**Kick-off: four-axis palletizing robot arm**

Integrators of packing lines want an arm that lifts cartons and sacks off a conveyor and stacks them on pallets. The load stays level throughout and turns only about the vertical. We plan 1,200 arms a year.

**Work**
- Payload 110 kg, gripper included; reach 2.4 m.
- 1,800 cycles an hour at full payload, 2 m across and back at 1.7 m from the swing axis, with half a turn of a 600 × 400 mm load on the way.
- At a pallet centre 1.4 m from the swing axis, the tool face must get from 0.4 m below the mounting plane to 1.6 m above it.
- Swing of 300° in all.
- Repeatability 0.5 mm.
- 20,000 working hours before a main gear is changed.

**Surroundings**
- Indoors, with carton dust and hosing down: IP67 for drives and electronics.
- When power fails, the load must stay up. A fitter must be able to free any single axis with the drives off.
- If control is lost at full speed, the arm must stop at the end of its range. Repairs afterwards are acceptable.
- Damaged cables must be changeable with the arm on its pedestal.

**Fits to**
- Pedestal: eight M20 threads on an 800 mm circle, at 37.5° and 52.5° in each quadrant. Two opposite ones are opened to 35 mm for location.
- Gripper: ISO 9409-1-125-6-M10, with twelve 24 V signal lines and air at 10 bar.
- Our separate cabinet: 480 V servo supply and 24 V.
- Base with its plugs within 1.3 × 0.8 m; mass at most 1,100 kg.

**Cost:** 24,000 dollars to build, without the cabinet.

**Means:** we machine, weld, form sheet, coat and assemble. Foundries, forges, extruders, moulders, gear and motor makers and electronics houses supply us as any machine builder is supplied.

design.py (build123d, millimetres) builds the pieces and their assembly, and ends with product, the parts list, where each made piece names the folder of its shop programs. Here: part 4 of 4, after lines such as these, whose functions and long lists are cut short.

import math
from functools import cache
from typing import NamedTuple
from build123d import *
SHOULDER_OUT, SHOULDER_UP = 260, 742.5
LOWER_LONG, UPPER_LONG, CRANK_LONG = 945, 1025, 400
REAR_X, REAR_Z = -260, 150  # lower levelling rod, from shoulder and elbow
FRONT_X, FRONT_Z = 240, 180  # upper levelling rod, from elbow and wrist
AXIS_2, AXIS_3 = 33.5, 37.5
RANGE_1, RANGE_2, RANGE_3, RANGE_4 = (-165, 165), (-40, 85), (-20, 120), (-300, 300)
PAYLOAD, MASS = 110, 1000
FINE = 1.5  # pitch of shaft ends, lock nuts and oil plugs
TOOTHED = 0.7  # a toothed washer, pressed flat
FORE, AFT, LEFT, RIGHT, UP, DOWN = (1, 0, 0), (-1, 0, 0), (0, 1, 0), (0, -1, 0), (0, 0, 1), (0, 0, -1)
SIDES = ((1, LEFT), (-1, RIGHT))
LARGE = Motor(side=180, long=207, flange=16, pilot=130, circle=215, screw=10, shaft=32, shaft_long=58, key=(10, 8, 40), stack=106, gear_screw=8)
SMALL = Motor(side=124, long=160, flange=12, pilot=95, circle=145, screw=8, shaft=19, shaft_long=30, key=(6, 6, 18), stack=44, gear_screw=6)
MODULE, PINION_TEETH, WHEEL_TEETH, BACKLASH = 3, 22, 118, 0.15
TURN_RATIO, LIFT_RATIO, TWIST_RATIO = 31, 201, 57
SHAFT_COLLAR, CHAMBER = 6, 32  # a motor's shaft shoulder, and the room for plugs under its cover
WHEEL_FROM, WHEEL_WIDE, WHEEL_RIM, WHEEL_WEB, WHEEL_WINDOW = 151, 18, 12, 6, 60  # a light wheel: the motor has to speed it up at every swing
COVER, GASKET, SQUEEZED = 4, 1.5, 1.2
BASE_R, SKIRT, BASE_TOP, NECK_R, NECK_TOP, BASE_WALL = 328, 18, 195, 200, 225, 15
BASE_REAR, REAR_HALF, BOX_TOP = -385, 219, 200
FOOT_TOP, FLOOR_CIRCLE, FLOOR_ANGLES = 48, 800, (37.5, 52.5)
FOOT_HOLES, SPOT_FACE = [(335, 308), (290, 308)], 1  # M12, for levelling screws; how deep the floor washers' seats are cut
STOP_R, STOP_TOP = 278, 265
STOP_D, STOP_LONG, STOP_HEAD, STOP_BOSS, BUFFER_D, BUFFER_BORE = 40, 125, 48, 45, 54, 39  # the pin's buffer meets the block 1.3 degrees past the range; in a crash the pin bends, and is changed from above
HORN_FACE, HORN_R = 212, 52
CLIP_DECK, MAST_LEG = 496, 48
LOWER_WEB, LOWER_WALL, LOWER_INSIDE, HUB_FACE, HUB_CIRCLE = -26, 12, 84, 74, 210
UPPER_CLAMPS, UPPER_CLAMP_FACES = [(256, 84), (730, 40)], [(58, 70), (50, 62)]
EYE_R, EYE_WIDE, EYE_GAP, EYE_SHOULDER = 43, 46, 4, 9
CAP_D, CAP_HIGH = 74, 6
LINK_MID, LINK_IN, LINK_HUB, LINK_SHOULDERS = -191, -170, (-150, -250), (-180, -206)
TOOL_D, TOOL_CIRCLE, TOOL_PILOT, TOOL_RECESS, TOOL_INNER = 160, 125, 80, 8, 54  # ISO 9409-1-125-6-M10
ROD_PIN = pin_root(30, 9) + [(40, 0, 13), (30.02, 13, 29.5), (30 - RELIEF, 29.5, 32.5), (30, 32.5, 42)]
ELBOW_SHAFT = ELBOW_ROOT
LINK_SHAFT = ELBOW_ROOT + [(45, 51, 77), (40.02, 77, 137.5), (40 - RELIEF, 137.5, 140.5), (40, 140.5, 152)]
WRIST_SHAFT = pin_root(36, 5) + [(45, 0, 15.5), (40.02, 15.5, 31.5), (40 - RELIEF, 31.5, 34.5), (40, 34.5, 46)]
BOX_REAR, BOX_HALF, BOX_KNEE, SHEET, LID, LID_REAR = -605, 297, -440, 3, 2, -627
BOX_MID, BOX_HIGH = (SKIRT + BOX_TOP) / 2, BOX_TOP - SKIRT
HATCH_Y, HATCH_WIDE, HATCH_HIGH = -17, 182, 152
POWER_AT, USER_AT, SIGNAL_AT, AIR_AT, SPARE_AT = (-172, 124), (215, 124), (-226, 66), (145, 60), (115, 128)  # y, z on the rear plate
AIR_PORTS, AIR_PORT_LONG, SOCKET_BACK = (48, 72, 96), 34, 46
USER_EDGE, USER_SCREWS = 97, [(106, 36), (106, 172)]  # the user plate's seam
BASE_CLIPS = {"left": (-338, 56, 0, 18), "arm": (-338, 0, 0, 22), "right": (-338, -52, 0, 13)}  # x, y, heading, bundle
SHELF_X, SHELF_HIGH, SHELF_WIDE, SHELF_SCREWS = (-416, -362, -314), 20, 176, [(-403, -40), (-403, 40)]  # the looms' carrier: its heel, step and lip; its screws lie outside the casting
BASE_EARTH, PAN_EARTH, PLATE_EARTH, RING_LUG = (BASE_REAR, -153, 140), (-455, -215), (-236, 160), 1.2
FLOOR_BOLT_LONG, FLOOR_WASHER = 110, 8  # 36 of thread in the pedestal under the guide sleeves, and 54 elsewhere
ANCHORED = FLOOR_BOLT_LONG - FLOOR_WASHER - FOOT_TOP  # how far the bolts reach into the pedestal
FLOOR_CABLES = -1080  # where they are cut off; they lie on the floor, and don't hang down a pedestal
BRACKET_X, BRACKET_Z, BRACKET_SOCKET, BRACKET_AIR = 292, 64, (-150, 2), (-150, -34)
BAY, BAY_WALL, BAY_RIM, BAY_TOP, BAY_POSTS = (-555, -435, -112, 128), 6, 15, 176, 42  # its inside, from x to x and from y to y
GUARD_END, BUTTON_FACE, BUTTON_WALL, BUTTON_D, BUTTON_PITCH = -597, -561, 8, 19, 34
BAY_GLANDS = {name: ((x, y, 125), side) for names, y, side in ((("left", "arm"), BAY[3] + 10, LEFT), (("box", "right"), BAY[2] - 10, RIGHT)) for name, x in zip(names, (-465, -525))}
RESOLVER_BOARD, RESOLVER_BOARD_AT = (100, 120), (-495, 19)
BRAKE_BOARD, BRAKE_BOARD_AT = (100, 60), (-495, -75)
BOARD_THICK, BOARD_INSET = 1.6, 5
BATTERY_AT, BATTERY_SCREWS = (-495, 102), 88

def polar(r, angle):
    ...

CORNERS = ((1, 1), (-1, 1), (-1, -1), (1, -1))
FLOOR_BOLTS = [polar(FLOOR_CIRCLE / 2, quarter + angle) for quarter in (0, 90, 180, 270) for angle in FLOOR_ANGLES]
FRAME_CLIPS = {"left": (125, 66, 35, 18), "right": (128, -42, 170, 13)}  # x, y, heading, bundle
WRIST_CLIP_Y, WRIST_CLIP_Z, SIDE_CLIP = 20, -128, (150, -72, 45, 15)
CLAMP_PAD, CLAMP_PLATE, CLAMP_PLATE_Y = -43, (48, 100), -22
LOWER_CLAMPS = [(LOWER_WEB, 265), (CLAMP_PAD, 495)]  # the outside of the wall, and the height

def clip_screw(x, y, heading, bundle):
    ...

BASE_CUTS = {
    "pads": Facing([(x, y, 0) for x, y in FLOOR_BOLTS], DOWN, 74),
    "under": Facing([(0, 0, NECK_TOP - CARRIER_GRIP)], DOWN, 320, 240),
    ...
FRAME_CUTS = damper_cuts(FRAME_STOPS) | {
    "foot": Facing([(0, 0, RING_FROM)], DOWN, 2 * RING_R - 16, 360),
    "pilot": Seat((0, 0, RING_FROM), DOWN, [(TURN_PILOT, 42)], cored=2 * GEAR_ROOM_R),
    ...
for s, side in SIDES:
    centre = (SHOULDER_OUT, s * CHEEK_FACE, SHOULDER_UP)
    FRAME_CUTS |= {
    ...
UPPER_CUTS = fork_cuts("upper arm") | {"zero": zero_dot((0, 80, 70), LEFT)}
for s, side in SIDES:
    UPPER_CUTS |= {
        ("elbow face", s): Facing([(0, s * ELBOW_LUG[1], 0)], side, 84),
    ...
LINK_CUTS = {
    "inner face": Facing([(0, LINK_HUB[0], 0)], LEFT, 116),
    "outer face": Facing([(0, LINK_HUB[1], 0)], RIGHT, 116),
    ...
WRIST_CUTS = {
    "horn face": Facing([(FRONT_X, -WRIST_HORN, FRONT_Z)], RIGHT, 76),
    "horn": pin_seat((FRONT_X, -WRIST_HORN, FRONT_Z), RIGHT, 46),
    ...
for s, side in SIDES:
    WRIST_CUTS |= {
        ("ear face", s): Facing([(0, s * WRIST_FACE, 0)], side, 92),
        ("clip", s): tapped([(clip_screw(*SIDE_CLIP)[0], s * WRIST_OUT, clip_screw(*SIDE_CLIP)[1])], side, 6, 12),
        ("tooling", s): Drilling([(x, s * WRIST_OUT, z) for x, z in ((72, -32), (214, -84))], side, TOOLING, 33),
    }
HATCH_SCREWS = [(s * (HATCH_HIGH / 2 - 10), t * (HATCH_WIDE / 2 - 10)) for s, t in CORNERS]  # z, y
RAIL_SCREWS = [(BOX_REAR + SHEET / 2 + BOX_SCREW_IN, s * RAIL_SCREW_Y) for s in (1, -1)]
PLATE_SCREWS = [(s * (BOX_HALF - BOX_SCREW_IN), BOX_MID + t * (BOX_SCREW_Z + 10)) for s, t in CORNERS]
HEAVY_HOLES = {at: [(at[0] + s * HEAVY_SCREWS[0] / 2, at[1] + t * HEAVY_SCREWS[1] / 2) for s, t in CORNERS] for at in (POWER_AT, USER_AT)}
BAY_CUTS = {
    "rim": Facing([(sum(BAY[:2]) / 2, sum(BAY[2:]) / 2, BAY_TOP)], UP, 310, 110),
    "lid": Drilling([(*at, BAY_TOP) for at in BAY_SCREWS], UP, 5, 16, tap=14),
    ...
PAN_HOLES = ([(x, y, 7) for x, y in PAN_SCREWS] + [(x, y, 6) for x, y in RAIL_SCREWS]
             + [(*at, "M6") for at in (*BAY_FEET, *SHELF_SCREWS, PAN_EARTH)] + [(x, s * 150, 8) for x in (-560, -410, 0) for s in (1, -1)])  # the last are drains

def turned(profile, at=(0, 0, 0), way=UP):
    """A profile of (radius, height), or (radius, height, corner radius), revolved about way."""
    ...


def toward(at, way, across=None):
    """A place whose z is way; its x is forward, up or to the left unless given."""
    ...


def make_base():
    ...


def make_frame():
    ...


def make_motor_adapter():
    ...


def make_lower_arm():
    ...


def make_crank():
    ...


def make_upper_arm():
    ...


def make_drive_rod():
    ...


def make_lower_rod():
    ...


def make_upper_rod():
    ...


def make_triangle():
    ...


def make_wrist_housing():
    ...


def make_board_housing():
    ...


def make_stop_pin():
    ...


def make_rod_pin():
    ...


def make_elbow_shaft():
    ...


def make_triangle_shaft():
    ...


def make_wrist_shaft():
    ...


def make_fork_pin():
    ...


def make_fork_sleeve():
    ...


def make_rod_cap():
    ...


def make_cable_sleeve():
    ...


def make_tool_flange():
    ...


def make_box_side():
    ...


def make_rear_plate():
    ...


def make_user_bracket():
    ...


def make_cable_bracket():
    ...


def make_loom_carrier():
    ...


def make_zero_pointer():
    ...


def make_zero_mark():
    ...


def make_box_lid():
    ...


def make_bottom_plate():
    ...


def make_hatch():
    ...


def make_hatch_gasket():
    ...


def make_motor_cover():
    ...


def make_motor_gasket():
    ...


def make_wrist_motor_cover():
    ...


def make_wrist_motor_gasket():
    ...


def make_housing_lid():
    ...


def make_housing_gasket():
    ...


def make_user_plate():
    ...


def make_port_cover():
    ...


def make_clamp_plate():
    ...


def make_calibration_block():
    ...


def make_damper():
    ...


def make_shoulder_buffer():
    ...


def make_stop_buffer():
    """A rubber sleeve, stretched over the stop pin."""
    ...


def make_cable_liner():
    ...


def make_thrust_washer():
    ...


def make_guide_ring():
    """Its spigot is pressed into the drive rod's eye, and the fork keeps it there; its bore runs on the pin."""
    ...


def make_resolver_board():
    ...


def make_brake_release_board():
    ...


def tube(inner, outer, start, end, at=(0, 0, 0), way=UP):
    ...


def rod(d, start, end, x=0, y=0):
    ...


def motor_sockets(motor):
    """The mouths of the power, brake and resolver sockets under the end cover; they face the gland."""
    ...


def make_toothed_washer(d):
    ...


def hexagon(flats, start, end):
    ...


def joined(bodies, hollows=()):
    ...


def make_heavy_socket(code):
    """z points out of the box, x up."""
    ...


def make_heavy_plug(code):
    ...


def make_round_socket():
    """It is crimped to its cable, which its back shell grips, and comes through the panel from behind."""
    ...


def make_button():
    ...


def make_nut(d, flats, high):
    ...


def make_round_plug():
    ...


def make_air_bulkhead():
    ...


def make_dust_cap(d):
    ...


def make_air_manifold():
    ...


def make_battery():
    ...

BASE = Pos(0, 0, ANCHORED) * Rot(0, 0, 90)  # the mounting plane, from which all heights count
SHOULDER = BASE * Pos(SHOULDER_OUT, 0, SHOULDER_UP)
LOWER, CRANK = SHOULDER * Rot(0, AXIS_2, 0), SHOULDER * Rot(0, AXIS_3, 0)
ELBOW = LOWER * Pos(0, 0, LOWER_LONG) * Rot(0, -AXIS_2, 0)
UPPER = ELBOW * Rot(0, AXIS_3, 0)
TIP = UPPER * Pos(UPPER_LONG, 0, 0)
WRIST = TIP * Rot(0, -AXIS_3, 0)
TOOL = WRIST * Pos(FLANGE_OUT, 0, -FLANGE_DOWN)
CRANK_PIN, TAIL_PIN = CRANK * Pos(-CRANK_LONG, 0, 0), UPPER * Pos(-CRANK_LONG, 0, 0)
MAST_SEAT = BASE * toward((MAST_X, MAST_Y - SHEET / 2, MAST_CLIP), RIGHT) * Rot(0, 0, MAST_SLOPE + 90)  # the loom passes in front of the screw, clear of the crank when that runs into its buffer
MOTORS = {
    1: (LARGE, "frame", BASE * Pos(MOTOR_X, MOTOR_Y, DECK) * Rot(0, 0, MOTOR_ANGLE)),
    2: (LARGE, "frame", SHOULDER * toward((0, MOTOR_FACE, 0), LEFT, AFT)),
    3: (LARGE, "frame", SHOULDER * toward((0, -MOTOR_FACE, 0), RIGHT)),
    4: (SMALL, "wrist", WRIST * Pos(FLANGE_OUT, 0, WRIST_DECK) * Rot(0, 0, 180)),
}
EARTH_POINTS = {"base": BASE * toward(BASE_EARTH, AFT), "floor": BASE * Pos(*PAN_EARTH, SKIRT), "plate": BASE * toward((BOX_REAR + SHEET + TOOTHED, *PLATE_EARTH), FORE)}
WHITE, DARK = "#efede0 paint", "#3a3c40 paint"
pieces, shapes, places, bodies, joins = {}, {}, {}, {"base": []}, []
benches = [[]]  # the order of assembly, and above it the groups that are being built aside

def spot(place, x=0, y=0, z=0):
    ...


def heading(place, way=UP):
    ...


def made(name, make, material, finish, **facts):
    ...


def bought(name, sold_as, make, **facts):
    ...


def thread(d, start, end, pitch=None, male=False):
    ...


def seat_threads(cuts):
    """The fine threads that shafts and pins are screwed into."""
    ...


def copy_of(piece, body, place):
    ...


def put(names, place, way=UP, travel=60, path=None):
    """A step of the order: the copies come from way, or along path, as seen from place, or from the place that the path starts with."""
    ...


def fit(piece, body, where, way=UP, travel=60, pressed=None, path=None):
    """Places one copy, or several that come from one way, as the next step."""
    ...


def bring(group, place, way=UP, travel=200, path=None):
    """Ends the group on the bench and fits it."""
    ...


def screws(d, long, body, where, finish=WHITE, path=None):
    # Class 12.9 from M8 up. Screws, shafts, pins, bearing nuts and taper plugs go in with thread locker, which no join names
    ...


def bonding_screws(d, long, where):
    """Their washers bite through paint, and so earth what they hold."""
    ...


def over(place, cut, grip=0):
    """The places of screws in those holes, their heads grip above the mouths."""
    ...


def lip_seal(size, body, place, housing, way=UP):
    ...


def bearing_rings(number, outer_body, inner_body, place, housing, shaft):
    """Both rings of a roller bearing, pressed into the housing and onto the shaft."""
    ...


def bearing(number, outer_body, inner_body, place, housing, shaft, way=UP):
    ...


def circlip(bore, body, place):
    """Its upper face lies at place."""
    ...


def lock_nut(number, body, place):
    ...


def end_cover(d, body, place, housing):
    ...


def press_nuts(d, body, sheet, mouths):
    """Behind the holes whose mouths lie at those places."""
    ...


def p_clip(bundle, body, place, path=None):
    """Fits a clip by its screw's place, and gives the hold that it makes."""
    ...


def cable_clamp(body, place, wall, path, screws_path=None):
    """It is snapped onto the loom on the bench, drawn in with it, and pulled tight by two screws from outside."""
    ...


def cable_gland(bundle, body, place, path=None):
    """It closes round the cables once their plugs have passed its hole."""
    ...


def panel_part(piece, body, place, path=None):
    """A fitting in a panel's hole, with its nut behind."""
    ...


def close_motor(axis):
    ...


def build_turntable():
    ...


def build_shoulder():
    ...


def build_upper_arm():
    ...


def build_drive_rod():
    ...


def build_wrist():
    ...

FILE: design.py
def build_linkage():
    inner, outer = ELBOW * toward((0, LINK_HUB[0], 0), LEFT), ELBOW * toward((0, LINK_HUB[1], 0), RIGHT)
    benches.append([])
    fit("Triangle", "triangle", ELBOW)
    first, seat = (ELBOW * toward((0, y, 0), side) for y, side in zip(LINK_SHOULDERS, (LEFT, RIGHT)))
    circlip(68, "triangle", first)
    circlip(68, "triangle", seat)
    bearing(32008, "triangle", "upper arm", first, "Triangle-1", "Triangle shaft-1")
    lip_seal((45, 68, 8), "triangle", inner * toward((0, 0, -1), DOWN), "Triangle-1", DOWN)
    cup, cone = bearing_rings(32008, "triangle", "upper arm", seat, "Triangle-1", "Triangle shaft-1")
    put([cup], seat, travel=70)  # pressed on the bench, the hub's inner face on the anvil; its cone follows on the shaft
    bring("triangle", outer)
    put([cone], seat, travel=70)
    lock_nut(8, "upper arm", seat * Pos(0, 0, 19))
    end_cover(90, "triangle", outer, "Triangle-1")
    middle = EYE_GAP + EYE_WIDE / 2
    rods = {
        "Lower rod": (SHOULDER * Pos(REAR_X, -HORN_FACE - middle, REAR_Z) * Rot(0, AXIS_2, 0), AFT, [("frame", BASE, FRAME_CUTS["horn"]), ("triangle", ELBOW, LINK_CUTS["rear"])]),
        "Upper rod": (ELBOW * Pos(FRONT_X, LINK_IN + middle, FRONT_Z) * Rot(0, AXIS_3, 0), UP, [("triangle", ELBOW, LINK_CUTS["front"]), ("wrist", WRIST, WRIST_CUTS["horn"])]),
    }
    for piece, (place, way, ends) in rods.items():
        name, body = fit(piece, piece.lower(), place, way, 120), piece.lower()
        for carrier, link, seat in ends:  # each pin goes in through the open eye
            root = link * toward(seat.at, seat.way)
            put([copy_of("Thrust washer", carrier, root)], BASE, UP, 90)
            pin = fit("Rod pin", carrier, root, travel=100)
            lip_seal((40, 52, 7), body, root * Pos(0, 0, EYE_GAP + 1), name)
            bearing(22206, body, carrier, root * Pos(0, 0, EYE_GAP + EYE_SHOULDER), name, pin)
            lock_nut(6, carrier, root * Pos(0, 0, EYE_GAP + EYE_SHOULDER + 20))
            fit("Rod cap", body, root * Pos(0, 0, EYE_GAP + EYE_WIDE), pressed=name)
            fit(bought("Grease screw", "ISO4026 M6x6", lambda: joined([rod(6, -6, 0)], [hexagon(3, -3, 0)]), finish=WHITE), body, root * Pos(0, 0, EYE_GAP + EYE_WIDE + CAP_HIGH))


def on_plate(at):
    return BASE * toward((BOX_REAR, *at), AFT)


def on_user_plate(at):
    return on_plate(at) * Pos(0, 0, SHEET)


def on_bracket(at):
    return WRIST * toward((BRACKET_X + SHEET / 2, at[0], BRACKET_Z + at[1]), FORE)


def build_board_housing():
    benches.append([])
    fit("Board housing", "base", BASE)
    for piece, at in (("Resolver board", RESOLVER_BOARD_AT), ("Brake release board", BRAKE_BOARD_AT)):
        fit(piece, "base", BASE * Pos(*at, BAY_POSTS), travel=150)
    screws(3, 8, "base", over(BASE, BAY_CUTS["boards"], BOARD_THICK), "zinc steel")
    fit(bought("Battery", "lithium backup battery pack 3.6 V 14.4 Ah, four primary A cells with fuse and diodes, with lead", make_battery, material="ABS", finish="blue plastic", grams=230), "base", BASE * Pos(*BATTERY_AT, BAY_POSTS), travel=150)
    screws(4, 10, "base", over(BASE, BAY_CUTS["battery"], 2), "zinc steel")
    sold_as, steel = f"panel push button {BUTTON_D} mm, momentary, flush, 24 V 3 A, IP67, with seal and nut", {"material": "stainless steel 304", "finish": "steel"}
    button = bought("Release button", sold_as, make_button, grams=20, threads=[thread(BUTTON_D, (0, 0, 0), (0, 0, -16), 1, True)], **steel)
    nut = bought("Release button nut", sold_as, lambda: make_nut(BUTTON_D, 22, 3), threads=[thread(BUTTON_D, (0, 0, 0), (0, 0, 3), 1)], **steel)
    for place in over(BASE, BAY_CUTS["buttons"]):
        fit(button, "base", place, travel=80)
        fit(nut, "base", place * Pos(0, 0, -BUTTON_WALL - 3), path=[(0, 0, -40), (100, 0, 0)])
    bring("board housing", BASE, path=[(0, 0, 14), (28, 0, 0), (0, 0, 200)])  # its guard passes under the rear plate's rail
    bonding_screws(6, 16, over(BASE, BAY_CUTS["feet"], -SPOT_FACE))


def heavy_connector(name, rating, code, seat, at):
    sold_as, facts = f"heavy-duty connector size 16 B, {rating}, sealed at the back, with coding pins, bulkhead housing and locked hood", {"material": "aluminium A380", "finish": "#55585c paint"}
    fit(bought(f"{name} socket", sold_as, lambda: make_heavy_socket(code), grams=260, **facts), "base", seat(at))
    bonding_screws(4, 12, [seat(hole) * Pos(0, 0, 4) for hole in HEAVY_HOLES[at]])
    fit(bought(f"{name} plug", sold_as, lambda: make_heavy_plug(code), grams=420, **facts), "base", seat(at))


def build_box():
    """The box is a cover that sheds drips and drains through its floor; what is live in it has a seal of its own."""
    under, plated = SKIRT - SHEET, "zinc steel"
    for s, turn, name in ((-1, 0, "right side"), (1, 180, "left side")):
        benches.append([])
        side = fit("Box side", "base", BASE * Pos(0, 0, BOX_MID) * Rot(turn, 0, 0))
        press_nuts(5, "base", side, [on_plate(at) * Pos(0, 0, -SHEET) for at in PLATE_SCREWS if s * at[0] > 0])
        bring(name, BASE, AFT)
    bonding_screws(6, 12, over(BASE, BASE_CUTS["box"], SHEET))
    benches.append([])
    fit("Bottom plate", "base", BASE * Pos(0, 0, under))
    press_nuts(6, "base", "Bottom plate-1", [BASE * Pos(x, y, SKIRT) for x, y, size in PAN_HOLES if size == "M6"])
    bring("bottom plate", BASE, DOWN, 180)
    screws(6, 12, "base", over(BASE, BASE_CUTS["pan"], SHEET), plated)
    benches.append([])
    rear = fit("Rear plate", "base", BASE * toward((BOX_REAR + SHEET / 2, 0, SKIRT), RIGHT))
    press_nuts(4, "base", rear, [on_plate(at) for at in HEAVY_HOLES[POWER_AT]])
    press_nuts(5, "base", rear, [on_plate((HATCH_Y, BOX_MID)) * Pos(at) for at in HATCH_SCREWS] + [on_plate(at) for at in USER_SCREWS])
    for z, way in ((SKIRT, DOWN), (BOX_TOP, UP)):
        press_nuts(5, "base", rear, [BASE * toward((*at, z), way) for at in RAIL_SCREWS])
    fit(bought("Earth stud", "STUD M6x16", lambda: turned([(0, 0), (3, 0), (3, 15.4), (2.4, 16), (0, 16)]), finish=plated), "base", EARTH_POINTS["plate"] * Pos(0, 0, -SHEET - TOOTHED), DOWN, 20, rear)
    fit(bought("Toothed washer", "toothed washer DIN 6798 A 6.4", lambda: make_toothed_washer(6), material="spring steel", finish=plated), "base", EARTH_POINTS["plate"] * Pos(0, 0, -TOOTHED), travel=20)
    bring("rear plate", BASE, AFT)
    screws(5, 12, "base", [BASE * toward((*at, under), DOWN) for at in RAIL_SCREWS], plated)
    benches.append([])
    user = fit("User plate", "base", on_plate((0, 0)))
    press_nuts(4, "base", user, [on_user_plate(at) for at in HEAVY_HOLES[USER_AT]])
    panel_part("Blanking plug", "base", on_user_plate(SPARE_AT))
    bring("user plate", BASE, AFT)
    bonding_screws(5, 12, [on_plate(at) for at in PLATE_SCREWS if at[0] < 0] + [on_user_plate(at) for at in USER_SCREWS])
    bonding_screws(5, 16, [on_user_plate(at) for at in PLATE_SCREWS if at[0] > 0])
    heavy_connector("Heavy", "male modular insert, 12 poles 40 A and 16 poles 10 A, 830 V, earth and screen frame", 1, on_plate, POWER_AT)
    heavy_connector("User", "female crimp insert, 40 poles, 250 V 10 A", -1, on_user_plate, USER_AT)  # neither hood goes onto the other's socket


def clip_place(clip, z):
    return BASE * Pos(*clip_screw(*clip), z) * Rot(0, 0, clip[2] - 90)


def carry_looms():
    """The looms are drawn out into the open box and clipped to their carrier, which then slides into the base; gives the holds."""
    benches.append([])
    carrier = fit("Loom carrier", "base", BASE * toward((0, 0, SKIRT), RIGHT))
    seats = {name: clip_place(clip, SKIRT + SHELF_HIGH) for name, clip in BASE_CLIPS.items()}
    press_nuts(6, "base", carrier, seats.values())
    holds = {f"base {name}": p_clip(BASE_CLIPS[name][3], "base", seat) for name, seat in seats.items()}
    bring("loom carrier", BASE, path=[(-130, 0, 0), (0, 0, 200)])
    bonding_screws(6, 12, [BASE * Pos(*at, SKIRT + SHEET) for at in SHELF_SCREWS])
    return holds

def fasten_looms():
    """The looms come finished and tested, the round sockets on their ends. What holds them is closed once they lie in place; gives the holds."""
    holds, sockets = {}, {"wrist": on_bracket(BRACKET_SOCKET) * Rot(0, 0, 90), "base": on_plate(SIGNAL_AT)}
    for body, place in sockets.items():
        fit("Round socket", body, place, DOWN, 30, path=[(0, 0, -60), (200, 0, 0)] * (body == "base"))
    for body, place in sockets.items():
        fit("Round socket nut", body, place, travel=30)
    panel_part("Air bulkhead", "base", on_user_plate(AIR_AT), [BASE, (22, 0, 0), (0, 30, 0), (30, 0, 0), (0, 0, 200)])
    fit("Air manifold", "base", on_user_plate(AIR_AT))
    fit("Round plug", "base", sockets["base"])
    for d, at, z in ((23, BRACKET_SOCKET, 8), (22, BRACKET_AIR, 12)):  # the gripper's lines take their place
        pitch = 1 if d == 23 else FINE
        fit(bought(f"Dust cap M{d}", f"screw-on cap M{d} x {pitch} with seal", lambda: make_dust_cap(d), material="PA6", finish="black plastic", threads=[thread(d, (0, 0, 0), (0, 0, 12), pitch)]), "wrist", on_bracket(at) * Pos(0, 0, z))
    for axis, (motor, body, place) in MOTORS.items():
        holds[f"gland {axis}"] = cable_gland(14, body, place * toward((0, -motor.side / 2, motor.long - CHAMBER / 2), RIGHT))
    holds |= carry_looms()
    build_board_housing()
    for name, (at, side) in BAY_GLANDS.items():
        holds[f"entry {name}"] = cable_gland(14 if name == "left" else 11, "base", BASE * toward(at, side))
    for name, clip in FRAME_CLIPS.items():
        holds[f"frame {name}"] = p_clip(clip[3], "frame", clip_place(clip, CLIP_DECK))
    holds["frame arm"] = p_clip(22, "frame", MAST_SEAT, [BASE, (0, -45, 0), (-600, 0, 0)])
    fit("Clamp plate", "lower arm", LOWER * toward((CLAMP_PAD, 0, LOWER_CLAMPS[1][1]), AFT), travel=30)
    for k, (x, z) in enumerate(LOWER_CLAMPS):  # a hand guides them through the side window
        inside = LOWER_WEB + LOWER_WALL
        holds[f"lower {k + 1}"] = cable_clamp("lower arm", LOWER * toward((inside, 0, z), FORE), inside - x + k * SHEET, [(0, 0, 40), (530 - z, 0, 0), (0, 180, 0)], [LOWER, (-120, 0, 0), (0, 300, 0)])
    ways_in = ([(0, 0, 40), (-170, 0, 0), (0, 220, 0)], [(0, 0, 32), (230, 32, 0), (0, 140, 0)])  # through the openings at elbow and wrist
    for k, ((x, z), (inside, outside)) in enumerate(zip(UPPER_CLAMPS, UPPER_CLAMP_FACES)):
        holds[f"upper {k + 1}"] = cable_clamp("upper arm", UPPER * toward((x, -inside, z), LEFT), outside - inside, ways_in[k])
    for (s, side), name, bundle, at in zip(SIDES, ("motor", "user"), (15, 22), WRIST_CUTS["back clips"].at):
        holds[f"back {name}"] = p_clip(bundle, "wrist", WRIST * toward(at, AFT, side))
        x, z = polar(1, SIDE_CLIP[2] - 90)
        holds[f"side {name}"] = p_clip(bundle, "wrist", WRIST * toward(WRIST_CUTS["clip", s].at[0], side, (x, 0, z)))
    for name in ("base", "floor"):  # each on its wire's ring
        bonding_screws(6, 10, EARTH_POINTS[name] * Pos(0, 0, RING_LUG))
    fit(bought("Earth nut", "ISO4032 M6", lambda: make_nut(6, 10, 5.2), finish="zinc steel"), "base", EARTH_POINTS["plate"] * Pos(0, 0, RING_LUG), travel=20)
    return holds


def close_box():
    plated, hatch = "zinc steel", on_plate((HATCH_Y, BOX_MID))
    fit("Housing gasket", "base", BASE * Pos(0, 0, BAY_TOP))
    fit("Housing lid", "base", BASE * Pos(0, 0, BAY_TOP + SQUEEZED))
    screws(5, 12, "base", over(BASE, BAY_CUTS["lid"], SQUEEZED + COVER), plated)
    fit("Box lid", "base", BASE * Pos(0, 0, BOX_TOP))
    screws(6, 12, "base", over(BASE, BASE_CUTS["lid"], LID), plated)
    screws(5, 12, "base", [BASE * Pos(*at, BOX_TOP + LID) for at in RAIL_SCREWS], plated)
    fit("Hatch gasket", "base", hatch)
    fit("Hatch", "base", hatch * Pos(0, 0, SQUEEZED))
    bonding_screws(5, 12, [hatch * Pos(*at, SQUEEZED + LID) for at in HATCH_SCREWS])
    washer = bought("Floor washer", "heavy washer DIN 7349 M20, 44 x 8", lambda: tube(21, 44, 0, FLOOR_WASHER), material="steel C45", finish=plated)
    bolt = bought("Floor bolt", f"ISO4017 M20x{FLOOR_BOLT_LONG}", lambda: joined([rod(20, -FLOOR_BOLT_LONG, 0), hexagon(30, 0, 12.5)]), finish=plated, hosted=True)
    for s, t in CORNERS:
        for piece, z in ((washer, FOOT_TOP), (bolt, FOOT_TOP + FLOOR_WASHER)):
            fit(piece, "base", [BASE * Pos(x, y, z) for x, y in FLOOR_BOLTS if s * x > 0 and t * y > 0], path=[(0, 0, 120), (0, t * 400, 0)])


# Wiring: each run's free length, by the place where it ends
FREE_LENGTHS = {
    "frame left": 815, "frame right": 795, "frame arm": 890, "entry left": 265, "entry right": 305, "entry arm": 340,
    "lower 1": 480, "lower 2": 240, "upper 1": 790, "upper 2": 485, "back motor": 530, "back user": 490, "side motor": 310, "side user": 295,
    "gland 1": 535, "gland 2": 640, "gland 3": 675, "gland 4": 325, "power 1": 425, "power 2": 425, "power 3": 330, "power 4": 375,
    "brake 1": 255, "brake 2": 270, "brake 3": 130, "brake 4": 295, "resolver 1": 140, "resolver 2": 165, "resolver 3": 175, "resolver 4": 205,
    "user in": 400, "user out": 185, "air in": 380, "air out": 175, "earth base": 240, "earth floor": 210, "earth plate": 100,
    "supply": 155, "signal": 165, "release": 145, "serial": 150, "backup": 55, "button 1": 140, "button 2": 105, "button 3": 80, "button 4": 70,
    "floor power": 370, "floor user": 370, "floor signal": 445, "floor air": 270,
}
TORSION = "torsion grade for 450 degrees a metre each way"
TAILS = {LARGE: (155, 165, 165), SMALL: (97, 105, 105)}  # power, brake and resolver, under a motor's cover
POWER_CORES = (("U{}", "brown"), ("V{}", "black"), ("W{}", "grey"), ("PE", "green-yellow"), ("PE", "screen"))
RESOLVER_CORES = (("EXC", "red"), ("GND", "black"), ("COSP{}", "green"), ("COSN{}", "yellow"), ("SINP{}", "blue"), ("SINN{}", "white"), ("SCREEN", "screen"))  # each winding on a twisted pair
SERIAL_CORES = (("+24VS", "red"), ("GND", "black"), ("TXP", "green"), ("TXN", "yellow"), ("RXN", "blue"), ("RXP", "white"), ("SCREEN", "screen"))
SUPPLY_CORES = (("+24V", "red"), ("0V", "black"), ("BRAKE", "orange"), ("PTC0", "white"), ("PTC4", "blue"))
USER_COLOURS = ("red", "black", "green", "yellow", "blue", "white", "grey", "pink", "brown", "violet", "orange", "turquoise")
MOTOR_LOOP = [(215, 135, 480), (255, 227, 468), (SHOULDER_OUT, 339, 467), (SHOULDER_OUT, 464, 505), (SHOULDER_OUT, 525, 565)]


def run(start, end, *legs, long=0):
    """legs: a link's place, and the points of it along which the fitter leads the run."""
    return [start, long or FREE_LENGTHS[end], *(spot(place, *at) for place, points in legs for at in points), end]


def cable(kind, start, end, cores, amps):
    return {"kind": kind, "from": start, "to": end, "cores": [[net, str(pin), str(pin), colour, 0 if net.startswith(("PE", "SCREEN", "PTC")) else amps] for pin, (net, colour) in enumerate(cores, 1)]}


def terminal(on, by, place, out=DOWN, **more):
    return {"on": on, "by": by, "at": spot(place), "out": heading(place, out), "row": heading(place, LEFT), **more}


def harness(name, **parts):
    return {"name": name, "after": "Round socket-2", "ends": {}, "holds": {}, "runs": [], "cables": [], **parts}


def power_row(row):
    """One module of the power socket, with its places on the earth and screen bar."""
    return terminal("Heavy socket-1", "ferrule", on_plate(POWER_AT) * Pos(14 * row - 49, 0, -12), pitch=7, amps=40, mm2=6)


def past_housing(s, z):
    """From the looms' carrier round the board housing's corner, into the box's left (1) or right (-1) half."""
    y = BAY[3] if s > 0 else BAY[2]
    return BASE, [(-398, s * 104, z), (-440, y + s * 40, z + 16)]


def trunk(name, side, holds, s, over_rim):
    """A harness that starts in the box. From the carrier to the frame it hangs free, clear of the bottom plate, and twists over all that length; the motors' cables lie loose in a braid."""
    entry, start, end = f"entry {side}", f"base {side}", f"frame {side}"
    rise = run(start, end, (BASE, [(-150, s * 40, 54), (-50, s * 28, 100), (-22, s * 24, NECK_TOP), (-22, s * 24, 400), *over_rim]))
    return harness(name, holds={key: holds[key] for key in (entry, start, end)}, runs=[{"via": run(start, entry, past_housing(s or 1, 92 + 12 * s)), "cover": "ties"}, {"via": rise, "cover": "braid"} if s else rise])


def wire_motor(loom, holds, axis, row, side, last, *legs):
    """Adds a motor's power, brake and resolver cables, from the box to the trunk on that side, and from the hold last to the motor's sockets."""
    motor, _, place = MOTORS[axis]
    housing, gland, large = f"Main motor housing-{axis}" if motor is LARGE else "Wrist motor housing-1", f"gland {axis}", motor is LARGE
    jacket, brake_cores = "white" if large else "black", (("BRK{}", "red"), ("0V", "black"), (f"PTC{axis - 1}", "white"), ("PTC{}", "blue"))
    plugged = {"keyed": f"label {axis}", "after": "@board housing"}
    lines = {
        "power": (power_row(row), "Mega-Fit 2x3", f"4x{2.5 if large else 1.5} screened ETFE", POWER_CORES, 16 if large else 4),
        "brake": ({"board": "Brake release board-1", "ref": f"J{axis + 1}", **plugged}, "Mini-Fit 2x2", "4x0.34", brake_cores, 0.75),
        "resolver": ({"board": "Resolver board-1", "ref": f"J{axis}", **plugged}, "Micro-Fit 2x4", "3x2x0.14 screened", RESOLVER_CORES, 0.01),
    }
    loom["holds"][gland] = holds[gland]
    loom["runs"].append(run(last, gland, *legs))
    for (line, (source, plug, size, cores, amps)), at, tail in zip(lines.items(), motor_sockets(motor), TAILS[motor]):
        start, end = f"{line} {axis}", f"motor {axis} {line}"
        loom["ends"] |= {start: source, end: terminal(housing, plug, place * Pos(at), RIGHT, row=heading(place, FORE))}
        loom["runs"] += [run(f"base {side}", start, past_housing(-1, 22 + 12 * row)) if line == "power" else run(f"entry {side}", start), run(gland, end, long=tail)]
        loom["cables"].append(cable(f"{size} robot cable, {jacket}, {TORSION}", start, end, [(net.format(axis), colour) for net, colour in cores], amps))


def harnesses(holds):
    left = trunk("Axes 1 and 2", "left", holds, 1, [(0, 24, 470), (60, 34, 510)])
    wire_motor(left, holds, 1, 3, "left", "frame left", (BASE, [(188, 135, 492), (205, 215, 495), (185, 290, 545), (100, 295, 615)]))
    wire_motor(left, holds, 2, 4, "left", "frame left", (BASE, MOTOR_LOOP))
    right = trunk("Axis 3", "right", holds, -1, [(0, -24, 470), (60, -31, 508)])
    wire_motor(right, holds, 3, 1, "right", "frame right", (BASE, [(215, -70, 496), (250, -135, 482), *((x, -y, z) for x, y, z in MOTOR_LOOP[1:])]))

    arm = trunk("Arm", "arm", holds, 0, [(-5, 0, 470), (70, 6, 535)])
    arm["holds"] |= {name: hold for name, hold in holds.items() if name.split()[0] in ("lower", "upper", "back", "side")}
    arm["runs"] += [run("frame arm", "lower 1", (SHOULDER, [(8, 6, -8)])), run("lower 2", "upper 1", (LOWER, [(2, 0, 660), (-25, 0, 820)]), (UPPER, [(0, 0, 10), (100, -15, 80)]))]
    arm["runs"] += [{"via": run(f"{link} 1", f"{link} 2"), "cover": "ties"} for link in ("lower", "upper")]
    for (s, _), name in zip(SIDES, ("motor", "user")):
        arm["runs"] += [run("upper 2", f"back {name}", (TIP, [(-130, s * 12 - 6, 15), (0, s * 14, 5)]), (WRIST, [(58, s * WRIST_CLIP_Y, -60)])),
                        run(f"back {name}", f"side {name}", (WRIST, [(66, s * 42, -190), (62, s * 100, -190), (100, s * 124, -125)]))]
    wire_motor(arm, holds, 4, 2, "arm", "side motor", (WRIST, [(198, 150, -40), (228, 182, 5), (222, 140, 44)]))
    arm["ends"] |= {
        "user in": terminal("User socket-1", "ferrule", on_user_plate(USER_AT) * Pos(0, 0, -12) * Rot(0, 0, 90), pitch=4),
        "user out": terminal("Round socket-1", "mould", on_bracket(BRACKET_SOCKET) * Pos(0, 0, -SOCKET_BACK)),
        "air in": terminal("Air bulkhead-2", "fitting", on_user_plate(AIR_AT) * Pos(0, 0, -22)),
        "air out": terminal("Air bulkhead-1", "fitting", on_bracket(BRACKET_AIR) * Pos(0, 0, -22)),
    }
    arm["runs"] += [run("base arm", "user in", past_housing(1, 72)), run("base arm", "air in", past_housing(1, 42)), run("side user", "user out"), run("side user", "air out")]
    arm["cables"] += [cable(f"12x0.25 robot cable, black, {TORSION}", "user in", "user out", [(f"USER{k + 1}", colour) for k, colour in enumerate(USER_COLOURS)], 0.5), {"kind": "PU hose, blue", "d": 12, "from": "air in", "to": "air out"}]

    studs = {"base": "Bonding screw M6x10-1", "floor": "Bonding screw M6x10-2", "plate": "Earth stud-1"}
    rings = {f"earth {name}": terminal(studs[name], "ring M6", place, AFT, row=heading(place)) for name, place in EARTH_POINTS.items()}
    buttons = {f"button {k}": terminal(f"Release button-{k}", "spade 2.8", place * Pos(0, 0, -30), pitch=9.5) for k, place in enumerate(over(BASE, BAY_CUTS["buttons"]), 1)}
    box = [
        harness("Earth wires", ends={"bar": power_row(6), **rings}, runs=[run("bar", name) for name in rings], wires=[["PE", f"bar.{pin}", f"{name}.1", "4 mm2 green-yellow"] for pin, name in enumerate(reversed(rings), 1)]),
        harness("Supply and serial link", after="@board housing", holds={"entry box": holds["entry box"]},
                ends={"supply": power_row(5), "release": {"board": "Brake release board-1", "ref": "J1"}, "serial": {"board": "Resolver board-1", "ref": "J5"},
                      "signal": terminal("Round socket-2", "mould", on_plate(SIGNAL_AT) * Pos(0, 0, -SOCKET_BACK))},
                runs=[run("entry box", "supply"), run("entry box", "signal"), run("entry box", "release"), run("entry box", "serial")],
                cables=[cable("5x0.75 cable, black", "supply", "release", SUPPLY_CORES, 2.7), cable("3x2x0.14 screened cable, grey", "signal", "serial", SERIAL_CORES, 0.05)]),
        harness("Button wires", after="@board housing", ends={"keys": {"board": "Brake release board-1", "ref": "J6"}, **buttons}, runs=[run("keys", name) for name in buttons],
                wires=[[net, f"keys.{2 * k + pin - 2}", f"button {k}.{pin}", f"0.34 mm2 {colour}", 0.75] for k in MOTORS for pin, net, colour in ((1, "FUSED", "red"), (2, f"BRK{k}", "orange"))]),
        harness("Battery lead", after="@board housing", ends={"cells": terminal("Battery-1", "lead", BASE * Pos(*BATTERY_AT, BAY_POSTS + 36), UP), "backup": {"board": "Resolver board-1", "ref": "J6"}},
                runs=[run("cells", "backup")], wires=[["VBAT", "cells.1", "backup.1", "AWG24 red", 0.02], ["GND", "cells.2", "backup.2", "AWG24 black", 0.02]]),
    ]
    phases = [(f"{phase}{axis}", "black 6 mm2" if axis < 4 else "black 1.5 mm2", 16 if axis < 4 else 4) for axis in MOTORS for phase in "UVW"]
    power = phases + [("PE", "green-yellow 6 mm2", 0)] + [(net, f"{colour} 1.5 mm2", 0 if "PTC" in net else 2.7) for net, colour in SUPPLY_CORES]
    user, signal = [(f"USER{k}", colour, 0.5) for k, colour in enumerate(USER_COLOURS, 1)], [(*core, 0.05) for core in SERIAL_CORES]
    for name, socket, plug, by, place, y, kind, d, cores in (
            ("Floor power", "Heavy socket-1", "Heavy plug-1", "heavy-duty", on_plate(POWER_AT) * Pos(-28, 0, 152), POWER_AT[0], "18x6 screened ETFE cable, grey", 24, power),
            ("Floor user", "User socket-1", "User plug-1", "heavy-duty", on_user_plate(USER_AT) * Pos(-28, 0, 152), USER_AT[0], "6x0.75 screened cable, grey", 11, user),
            ("Floor signal", "Round socket-2", "Round plug-1", "M23 12", on_plate(SIGNAL_AT) * Pos(0, 0, 66), SIGNAL_AT[0], "3x2x0.5 screened cable, grey", 8, signal)):
        ends = {"plug": terminal(socket, by, place, UP, drawn=plug) | ({"amps": 40, "mm2": 6} if cores is power else {}), name.lower(): {"by": "open", "at": spot(BASE, FLOOR_CABLES, y, d / 2 + 1 - ANCHORED), "out": heading(BASE, FORE)}}
        listed = [[net, str(pin), str(pin), colour, amps] for pin, (net, colour, amps) in enumerate(cores, 1)]
        cables = [{"kind": kind, "d": d, "from": "plug", "to": name.lower(), "cores": part} for part in ((listed[:6], listed[6:]) if cores is user else (listed,))]
        box.append(harness(name, after="Round plug-1", ends=ends, runs=[run(*ends)], cables=cables))
    for k, z in enumerate(AIR_PORTS):
        ends = {"port": terminal("Air manifold-1", "fitting", on_user_plate(AIR_AT) * Pos(-AIR_PORT_LONG, 0, z), AFT), "floor air": {"by": "open", "at": spot(BASE, BOX_REAR - z, -80, 6 - ANCHORED), "out": heading(BASE, LEFT)}}
        box.append(harness(f"Floor air {k + 1}", after="Round plug-1", ends=ends, runs=[run(*ends)], cables=[{"kind": "PU hose, blue", "d": 10, "from": "port", "to": "floor air"}]))
    return [left, right, arm, *box]


def hinge(name, on, moves, place, way=LEFT, limits=None, pose=0, **more):
    return {"name": name, "type": "hinge", "on": on, "moves": moves, "at": spot(place), "axis": heading(place, way), **({"range": [end - pose for end in limits]} if limits else {}), **more}


if __name__ == "__main__":
    for name, make in (("Base", make_base), ("Motor adapter", make_motor_adapter), ("Lower arm", make_lower_arm), ("Crank", make_crank), ("Drive rod", make_drive_rod), ("Lower rod", make_lower_rod), ("Upper rod", make_upper_rod)):
        made(name, make, "ductile iron", WHITE)
    for name, make, cuts in (("Frame", make_frame, FRAME_CUTS), ("Upper arm", make_upper_arm, UPPER_CUTS), ("Triangle", make_triangle, LINK_CUTS), ("Wrist housing", make_wrist_housing, WRIST_CUTS)):
        made(name, make, "ductile iron", WHITE, threads=seat_threads(cuts))
    for name, make, steps in (("Rod pin", make_rod_pin, ROD_PIN), ("Elbow shaft", make_elbow_shaft, ELBOW_SHAFT), ("Triangle shaft", make_triangle_shaft, LINK_SHAFT), ("Wrist shaft", make_wrist_shaft, WRIST_SHAFT)):
        d, start, end = steps[0]
        made(name, make, "alloy steel 42CrMo4", "steel", threads=[thread(d, (0, 0, end), (0, 0, start), FINE, True)])
    for name, make in (("Fork pin", make_fork_pin), ("Fork sleeve", make_fork_sleeve), ("Stop pin", make_stop_pin)):
        made(name, make, "alloy steel 42CrMo4", WHITE)
    made("Rod cap", make_rod_cap, "aluminium 6061-T6", WHITE)
    made("Cable sleeve", make_cable_sleeve, "steel C45", WHITE)
    made("Tool flange", make_tool_flange, "steel C45", "blackened steel")
    made("Box side", make_box_side, "steel DC01", "#85878a paint")
    made("Rear plate", make_rear_plate, "steel DC01", DARK)
    made("User plate", make_user_plate, "steel DC01", DARK)
    made("Board housing", make_board_housing, "aluminium A356", "aluminium")
    made("Housing lid", make_housing_lid, "aluminium 5052-H32", "aluminium")
    made("Hatch", make_hatch, "steel DC01", DARK)
    for name, make in (("Box lid", make_box_lid), ("Bottom plate", make_bottom_plate), ("User bracket", make_user_bracket), ("Cable bracket", make_cable_bracket), ("Loom carrier", make_loom_carrier), ("Zero pointer", make_zero_pointer), ("Zero mark", make_zero_mark)):
        made(name, make, "steel DC01", "zinc steel")
    for name, make in (("Motor cover", make_motor_cover), ("Wrist motor cover", make_wrist_motor_cover)):
        made(name, make, "aluminium 5052-H32", WHITE)
    for name, make in (("Wrist motor gasket", make_wrist_motor_gasket), ("Hatch gasket", make_hatch_gasket), ("Housing gasket", make_housing_gasket)):
        made(name, make, "rubber NBR", "black rubber")
    for name, make in (("Damper", make_damper), ("Stop buffer", make_stop_buffer)):
        made(name, make, "rubber NBR", "#e8e4d2 rubber")
    for name, make in (("Thrust washer", make_thrust_washer), ("Guide ring", make_guide_ring)):
        made(name, make, "acetal (POM)", "white plastic")
    made("Motor gasket", make_motor_gasket, "foam", "black rubber")
    made("Shoulder buffer", make_shoulder_buffer, "rubber PU", "#e8e4d2 rubber")
    made("Cable liner", make_cable_liner, "HDPE", "white plastic")
    made("Clamp plate", make_clamp_plate, "steel DC01", "black paint")
    made("Port cover", make_port_cover, "steel DC01", DARK)
    made("Calibration block", make_calibration_block, "steel C45", WHITE)
    made("Resolver board", make_resolver_board, "FR4", "green plastic")
    made("Brake release board", make_brake_release_board, "FR4", "green plastic")
    nickel = {"material": "brass", "finish": "nickel-plated"}
    bought("Round socket", "circular connector M23, 12 crimp pins, 160 V 7 A, IP67, bulkhead coupling with EMC cable gland and nut, and plug", make_round_socket, grams=110,
           threads=[thread(25, (0, 0, -SHEET), (0, 0, 5.5), FINE, True), thread(23, (0, 0, 5.5), (0, 0, 20), 1, True)], **nickel)
    bought("Round socket nut", pieces["Round socket"]["bought"], lambda: make_nut(25, 30, 4), threads=[thread(25, (0, 0, 0), (0, 0, 4), FINE)], **nickel)
    bought("Round plug", pieces["Round socket"]["bought"], make_round_plug, grams=95, threads=[thread(23, (0, 0, 6), (0, 0, 20), 1)], **nickel)
    bought("Air bulkhead", "bulkhead air fitting M20 x 1.5 for 12 mm hose, 10 bar, with triple banjo", make_air_bulkhead, threads=[thread(20, (0, 0, 0), (0, 0, -22), FINE, True), thread(22, (0, 0, 8), (0, 0, 24), FINE, True)], **nickel)
    bought("Air manifold", pieces["Air bulkhead"]["bought"], make_air_manifold, grams=220, threads=[thread(22, (0, 0, 12), (0, 0, 24), FINE)], **nickel)
    bought("Blanking plug", "blanking plug M20 x 1.5", lambda: joined([rod(20, -9, 0), turned([(0, 0), (15, 0), (15, 6, 2), (0, 6)])]), material="PA6", finish="black plastic", threads=[thread(20, (0, 0, 0), (0, 0, -9), FINE, True)])

    build_turntable()
    build_shoulder()
    build_upper_arm()
    build_drive_rod()
    build_wrist()
    build_linkage()
    build_box()
    holds = fasten_looms()
    for axis in MOTORS:
        close_motor(axis)
    close_box()

    def copies(piece):
        return [place * shapes[piece] for place in places[piece]]

    assembly = Compound(children=[
        *copies("Base"),  # Base
        *copies("Guide sleeve"),  # Guide sleeve
        *copies("Port cover"),  # Port cover
        *copies("Plated screw M4x10"),  # Plated screw M4x10
        *copies("Lip seal 120x150x12"),  # Lip seal 120x150x12
        *copies("O ring 181x3"),  # O ring 181x3
        *copies("Taper plug"),  # Taper plug
        *copies("Frame"),  # Frame
        *copies("O ring 389x3"),  # O ring 389x3
        *copies("Base reducer case"),  # Base reducer case
        *copies("Base reducer carrier"),  # Base reducer carrier
        *copies("Base reducer seal"),  # Base reducer seal
        *copies("Base reducer main bearing"),  # Base reducer main bearing
        *copies("Base reducer disc"),  # Base reducer disc
        *copies("Base reducer centre gear"),  # Base reducer centre gear
        *copies("Screw M12x40"),  # Screw M12x40
        *copies("Stop pin"),  # Stop pin
        *copies("Spacer"),  # Spacer
        *copies("Washer M6"),  # Washer M6
        *copies("Screw M6x16"),  # Screw M6x16
        *copies("Stop buffer"),  # Stop buffer
        *copies("Plated screw M16x70"),  # Plated screw M16x70
        *copies("O ring 119x3"),  # O ring 119x3
        *copies("Cable sleeve"),  # Cable sleeve
        *copies("Cable liner"),  # Cable liner
        *copies("Plated screw M4x8"),  # Plated screw M4x8
        *copies("Sealing ring"),  # Sealing ring
        *copies("Oil plug"),  # Oil plug
        *copies("Cable bracket"),  # Cable bracket
        *copies("Press nut M6"),  # Press nut M6
        *copies("Plated screw M6x12"),  # Plated screw M6x12
        *copies("Shoulder buffer"),  # Shoulder buffer
        *copies("Damper"),  # Damper
        *copies("Zero mark"),  # Zero mark
        *copies("Screw M12x16"),  # Screw M12x16
        *copies("Zero pointer"),  # Zero pointer
        *copies("O ring 139x3"),  # O ring 139x3
        *copies("Main motor housing"),  # Main motor housing
        *copies("Main motor rotor"),  # Main motor rotor
        *copies("Main motor stator"),  # Main motor stator
        *copies("Main motor brake"),  # Main motor brake
        *copies("Main motor resolver"),  # Main motor resolver
        *copies("Main motor bearing"),  # Main motor bearing
        *copies("Main motor seal"),  # Main motor seal
        *copies("Key 10x8x40"),  # Key 10x8x40
        *copies("Pinion"),  # Pinion
        *copies("Shaft end washer"),  # Shaft end washer
        *copies("Plated screw M8x25"),  # Plated screw M8x25
        *copies("Screw M10x35"),  # Screw M10x35
        *copies("Lower arm"),  # Lower arm
        *copies("O ring 291x3"),  # O ring 291x3
        *copies("Shoulder reducer case"),  # Shoulder reducer case
        *copies("Shoulder reducer carrier"),  # Shoulder reducer carrier
        *copies("Shoulder reducer seal"),  # Shoulder reducer seal
        *copies("Shoulder reducer main bearing"),  # Shoulder reducer main bearing
        *copies("Shoulder reducer disc"),  # Shoulder reducer disc
        *copies("Motor adapter"),  # Motor adapter
        *copies("Screw M12x55"),  # Screw M12x55
        *copies("Drain valve"),  # Drain valve
        *copies("Shoulder reducer input gear"),  # Shoulder reducer input gear
        *copies("Crank"),  # Crank
        *copies("Dowel pin"),  # Dowel pin
        *copies("O ring 215x3"),  # O ring 215x3
        *copies("Shoulder reducer bolted carrier"),  # Shoulder reducer bolted carrier
        *copies("Plated screw M16x130"),  # Plated screw M16x130
        *copies("Upper arm"),  # Upper arm
        *copies("Elbow shaft"),  # Elbow shaft
        *copies("Lip seal 60x90x8"),  # Lip seal 60x90x8
        *copies("Circlip 90"),  # Circlip 90
        *copies("Bearing 30210 outer ring"),  # Bearing 30210 outer ring
        *copies("Bearing 30210 inner ring"),  # Bearing 30210 inner ring
        *copies("Lock nut KM10"),  # Lock nut KM10
        *copies("Triangle shaft"),  # Triangle shaft
        *copies("End cover 90"),  # End cover 90
        *copies("Lip seal 45x90x10"),  # Lip seal 45x90x10
        *copies("Drive rod"),  # Drive rod
        *copies("Bearing 22208 outer ring"),  # Bearing 22208 outer ring
        *copies("Bearing 22208 inner ring"),  # Bearing 22208 inner ring
        *copies("Circlip 80"),  # Circlip 80
        *copies("Lip seal 50x80x8"),  # Lip seal 50x80x8
        *copies("Guide ring"),  # Guide ring
        *copies("Fork sleeve"),  # Fork sleeve
        *copies("Fork pin"),  # Fork pin
        *copies("Screw M6x12"),  # Screw M6x12
        *copies("Wrist housing"),  # Wrist housing
        *copies("O ring 152x2"),  # O ring 152x2
        *copies("Wrist reducer case"),  # Wrist reducer case
        *copies("Wrist reducer carrier"),  # Wrist reducer carrier
        *copies("Wrist reducer seal"),  # Wrist reducer seal
        *copies("Wrist reducer main bearing"),  # Wrist reducer main bearing
        *copies("Wrist reducer disc"),  # Wrist reducer disc
        *copies("Screw M8x25"),  # Screw M8x25
        *copies("Calibration block"),  # Calibration block
        *copies("Screw M6x55"),  # Screw M6x55
        *copies("O ring 21x2"),  # O ring 21x2
        *copies("Tool flange"),  # Tool flange
        *copies("Plated screw M10x35"),  # Plated screw M10x35
        *copies("O ring 104x3"),  # O ring 104x3
        *copies("Wrist motor housing"),  # Wrist motor housing
        *copies("Wrist motor rotor"),  # Wrist motor rotor
        *copies("Wrist motor stator"),  # Wrist motor stator
        *copies("Wrist motor brake"),  # Wrist motor brake
        *copies("Wrist motor resolver"),  # Wrist motor resolver
        *copies("Wrist motor bearing"),  # Wrist motor bearing
        *copies("Wrist motor seal"),  # Wrist motor seal
        *copies("Key 6x6x18"),  # Key 6x6x18
        *copies("Wrist reducer input gear"),  # Wrist reducer input gear
        *copies("Plated screw M6x16"),  # Plated screw M6x16
        *copies("User bracket"),  # User bracket
        *copies("Air bulkhead"),  # Air bulkhead
        *copies("Panel nut"),  # Panel nut
        *copies("Wrist shaft"),  # Wrist shaft
        *copies("Circlip 68"),  # Circlip 68
        *copies("Bearing 32008 outer ring"),  # Bearing 32008 outer ring
        *copies("Bearing 32008 inner ring"),  # Bearing 32008 inner ring
        *copies("Lock nut KM8"),  # Lock nut KM8
        *copies("End cover 68"),  # End cover 68
        *copies("Triangle"),  # Triangle
        *copies("Lip seal 45x68x8"),  # Lip seal 45x68x8
        *copies("Lower rod"),  # Lower rod

        *copies("Thrust washer"),  # Thrust washer
        *copies("Rod pin"),  # Rod pin
        *copies("Lip seal 40x52x7"),  # Lip seal 40x52x7
        *copies("Bearing 22206 outer ring"),  # Bearing 22206 outer ring
        *copies("Bearing 22206 inner ring"),  # Bearing 22206 inner ring
        *copies("Lock nut KM6"),  # Lock nut KM6
        *copies("Rod cap"),  # Rod cap
        *copies("Grease screw"),  # Grease screw
        *copies("Upper rod"),  # Upper rod
        *copies("Box side"),  # Box side
        *copies("Press nut M5"),  # Press nut M5
        *copies("Bonding screw M6x12"),  # Bonding screw M6x12
        *copies("Bottom plate"),  # Bottom plate
        *copies("Board housing"),  # Board housing
        *copies("Resolver board"),  # Resolver board
        *copies("Brake release board"),  # Brake release board
        *copies("Plated screw M3x8"),  # Plated screw M3x8
        *copies("Battery"),  # Battery
        *copies("Release button"),  # Release button
        *copies("Release button nut"),  # Release button nut
        *copies("Bonding screw M6x16"),  # Bonding screw M6x16
        *copies("Bonding screw M5x12"),  # Bonding screw M5x12
        *copies("Rear plate"),  # Rear plate
        *copies("Press nut M4"),  # Press nut M4
        *copies("Earth stud"),  # Earth stud
        *copies("Toothed washer"),  # Toothed washer
        *copies("Plated screw M5x12"),  # Plated screw M5x12
        *copies("User plate"),  # User plate
        *copies("Blanking plug"),  # Blanking plug
        *copies("Bonding screw M5x16"),  # Bonding screw M5x16
        *copies("Heavy socket"),  # Heavy socket
        *copies("Bonding screw M4x12"),  # Bonding screw M4x12
        *copies("Heavy plug"),  # Heavy plug
        *copies("User socket"),  # User socket
        *copies("User plug"),  # User plug
        *copies("Round socket"),  # Round socket
        *copies("Round socket nut"),  # Round socket nut
        *copies("Air manifold"),  # Air manifold
        *copies("Round plug"),  # Round plug
        *copies("Dust cap M23"),  # Dust cap M23
        *copies("Dust cap M22"),  # Dust cap M22
        *copies("Cable gland 14"),  # Cable gland 14
        *copies("Cable gland 11"),  # Cable gland 11
        *copies("Loom carrier"),  # Loom carrier
        *copies("P clip 18"),  # P clip 18
        *copies("P clip 13"),  # P clip 13
        *copies("P clip 22"),  # P clip 22
        *copies("Clamp plate"),  # Clamp plate
        *copies("Cable clamp"),  # Cable clamp
        *copies("Cable clamp cap"),  # Cable clamp cap
        *copies("Plated screw M6x45"),  # Plated screw M6x45
        *copies("Plated screw M6x65"),  # Plated screw M6x65
        *copies("P clip 15"),  # P clip 15
        *copies("Bonding screw M6x10"),  # Bonding screw M6x10
        *copies("Earth nut"),  # Earth nut
        *copies("Motor gasket"),  # Motor gasket
        *copies("Motor cover"),  # Motor cover
        *copies("Screw M5x12"),  # Screw M5x12
        *copies("Wrist motor gasket"),  # Wrist motor gasket
        *copies("Wrist motor cover"),  # Wrist motor cover
        *copies("Housing gasket"),  # Housing gasket
        *copies("Housing lid"),  # Housing lid
        *copies("Box lid"),  # Box lid
        *copies("Hatch gasket"),  # Hatch gasket
        *copies("Hatch"),  # Hatch
        *copies("Floor washer"),  # Floor washer
        *copies("Floor bolt"),  # Floor bolt
    ])

    anchors = [f"Floor bolt-{k + 1}" for k in range(len(FLOOR_BOLTS))]
    forward = FRAME_CUTS["damper", "axis 2 forward"]
    product = {
        "name": "Four-axis palletizing robot, 110 kg, 2.4 m",
        "yearly": 1200,
        "pieces": pieces,
        "bodies": bodies,
        "joins": joins,
        "joints": [
            hinge("axis 1", "base", "frame", BASE * Pos(0, 0, NECK_TOP), UP, RANGE_1),
            # Each range stands by itself here; the controller also keeps axes 2 and 3 within 65 degrees of each other, and dampers end that too
            hinge("axis 2", "frame", "lower arm", SHOULDER, LEFT, RANGE_2, AXIS_2, after={"axis 3": sum(RANGE_2) / 2 - AXIS_3}),
            hinge("axis 3", "frame", "crank", SHOULDER, LEFT, RANGE_3, AXIS_3, after={"axis 2": sum(RANGE_3) / 2 - AXIS_2}),
            hinge("elbow", "lower arm", "upper arm", ELBOW),
            hinge("wrist pivot", "upper arm", "wrist", WRIST),
            hinge("axis 4", "wrist", "flange", TOOL, UP, RANGE_4),
            hinge("crank pin", "crank", "drive rod", CRANK_PIN),
            hinge("triangle pivot", "upper arm", "triangle", ELBOW * Pos(0, LINK_MID, 0)),
            hinge("frame horn", "frame", "lower rod", places["Lower rod"][0]),
            hinge("triangle nose", "triangle", "upper rod", places["Upper rod"][0]),
            hinge("centre gear", "frame", "centre gear", BASE * Pos(0, 0, NECK_TOP + WHEEL_FROM), UP),
            *[hinge(f"rotor {axis}", body, f"rotor {axis}", place, UP) for axis, (_, body, place) in MOTORS.items()],
        ],
        "loops": [
            {"between": ["drive rod", "upper arm"], "at": spot(TAIL_PIN), "axis": heading(BASE, LEFT)},
            {"between": ["lower rod", "triangle"], "at": spot(places["Lower rod"][0], 0, 0, LOWER_LONG), "axis": heading(BASE, LEFT)},
            {"between": ["upper rod", "wrist"], "at": spot(places["Upper rod"][0], UPPER_LONG), "axis": heading(BASE, LEFT)},
        ],
        "couples": [
            {"follows": "centre gear", "drive": "axis 1", "ratio": -TURN_RATIO, "between": ["Base reducer centre gear-1", "Base reducer carrier-1"], "unit": True},
            {"follows": "rotor 1", "drive": "centre gear", "ratio": -WHEEL_TEETH / PINION_TEETH, "between": ["Pinion-1", "Base reducer centre gear-1"]},
            {"follows": "rotor 2", "drive": "axis 2", "ratio": LIFT_RATIO, "between": ["Shoulder reducer input gear-1", "Shoulder reducer carrier-1"], "unit": True},
            {"follows": "rotor 3", "drive": "axis 3", "ratio": -LIFT_RATIO, "between": ["Shoulder reducer input gear-2", "Shoulder reducer bolted carrier-1"], "unit": True},
            {"follows": "rotor 4", "drive": "axis 4", "ratio": TWIST_RATIO, "between": ["Wrist reducer input gear-1", "Wrist reducer carrier-1"], "unit": True},
        ],
        # Axis 1 turns 820 kg m2, 300 of them rotor and centre gear; its reducer's output bears 3,130 N m rms, at which it lasts some 27,000 h.
        "drives": [  # motor torque x ratio x 0.85, within the reducers' ratings
            {"joint": "axis 1", "by": ["Main motor stator-1", "Main motor rotor-1"], "rated": 5050, "peak": 8000, "speed": 145, "brake": True},
            {"joint": "axis 2", "by": ["Main motor stator-2", "Main motor rotor-2"], "rated": 5350, "peak": 9000, "speed": 110, "brake": True},
            {"joint": "axis 3", "by": ["Main motor stator-3", "Main motor rotor-3"], "rated": 5350, "peak": 8000, "speed": 120, "brake": True},
            {"joint": "axis 4", "by": ["Wrist motor stator-1", "Wrist motor rotor-1"], "rated": 270, "peak": 750, "speed": 400, "brake": True},
        ],
        "tools": [{"on": "Tool flange-1", "at": spot(TOOL), "payload_kg": PAYLOAD}],
        "carries": [{"on": ["Tool flange-1"], "newtons": round(PAYLOAD * 9.81)}],
        # The cabinet, with the supplies' fuses, is left out; its stop chain opens the drives' contactors and drops BRAKE, so that all four brakes close.
        # Drives, 480 V: axes 1 to 3 16 A at most (30 A at the joints' peak), on 6 mm2 along the floor, 40 A contacts and loose 2.5 mm2 cables for 150 C; axis 4 4 A (12 A peak) on 1.5 mm2.
        # Brakes, 24 V 2.7 A: power socket, brake release board J1, then J2 to J5 on 0.34 mm2, with each motor's PTC pair. Its buttons face the hatch.
        # Measuring, 24 V 0.05 A, or 3.6 V from the battery for the turn counters alone: signal socket, resolver board J5, then J1 to J4 to each resolver, in screened pairs.
        # Earth, 4 mm2: from the power socket's bar to rear plate, bottom plate and base.
        # User lines, 24 V 0.5 A a core, and air, 10 bar: from the box to the bracket on the wrist.
        "harnesses": harnesses(holds),
        "order": benches[0],
        "show": [
            {"move": {"axis 2": -22, "axis 3": -28}, "seconds": 0.9},
            {"move": {"axis 1": -100, "axis 2": -10, "axis 3": -34, "axis 4": 150}, "seconds": 1.4},
            {"move": {"axis 2": 34, "axis 3": 20, "axis 4": 190}, "seconds": 1.1},
            {"move": {"axis 2": -32, "axis 3": -30}, "seconds": 1.1},
            {"move": {"axis 1": 0, "axis 4": -120}, "seconds": 1.4},
            {"move": {"axis 2": 0, "axis 3": 0, "axis 4": 0}, "seconds": 0.9},
        ],
        "stands": False,
        "part_of": "palletizing cell, on its pedestal",
        "mounted": ["Base-1", *anchors],
        "spec": {"grams": 1000 * MASS, "mates": [["Tool flange-1", f"PCD {TOOL_CIRCLE}"]],
                 "loads": [{"on": "Stop pin-1", "newtons": 29000, "way": heading(BASE, LEFT), "at": spot(BASE, STOP_R, -STOP_D / 2, STOP_TOP)},  # the peak torque of axis 1 on its stop, and an overrun of axis 2 on its buffer
                           {"on": "Frame-1", "newtons": 121000, "way": heading(BASE, -Vector(forward.way)), "at": spot(BASE, *forward.at[0])}],
                 "flows": [{"of": "air", "bar": 10, "in": spot(on_user_plate(AIR_AT), 0, 0, 10), "out": spot(on_bracket(BRACKET_AIR), 0, 0, 10)}]},
    }
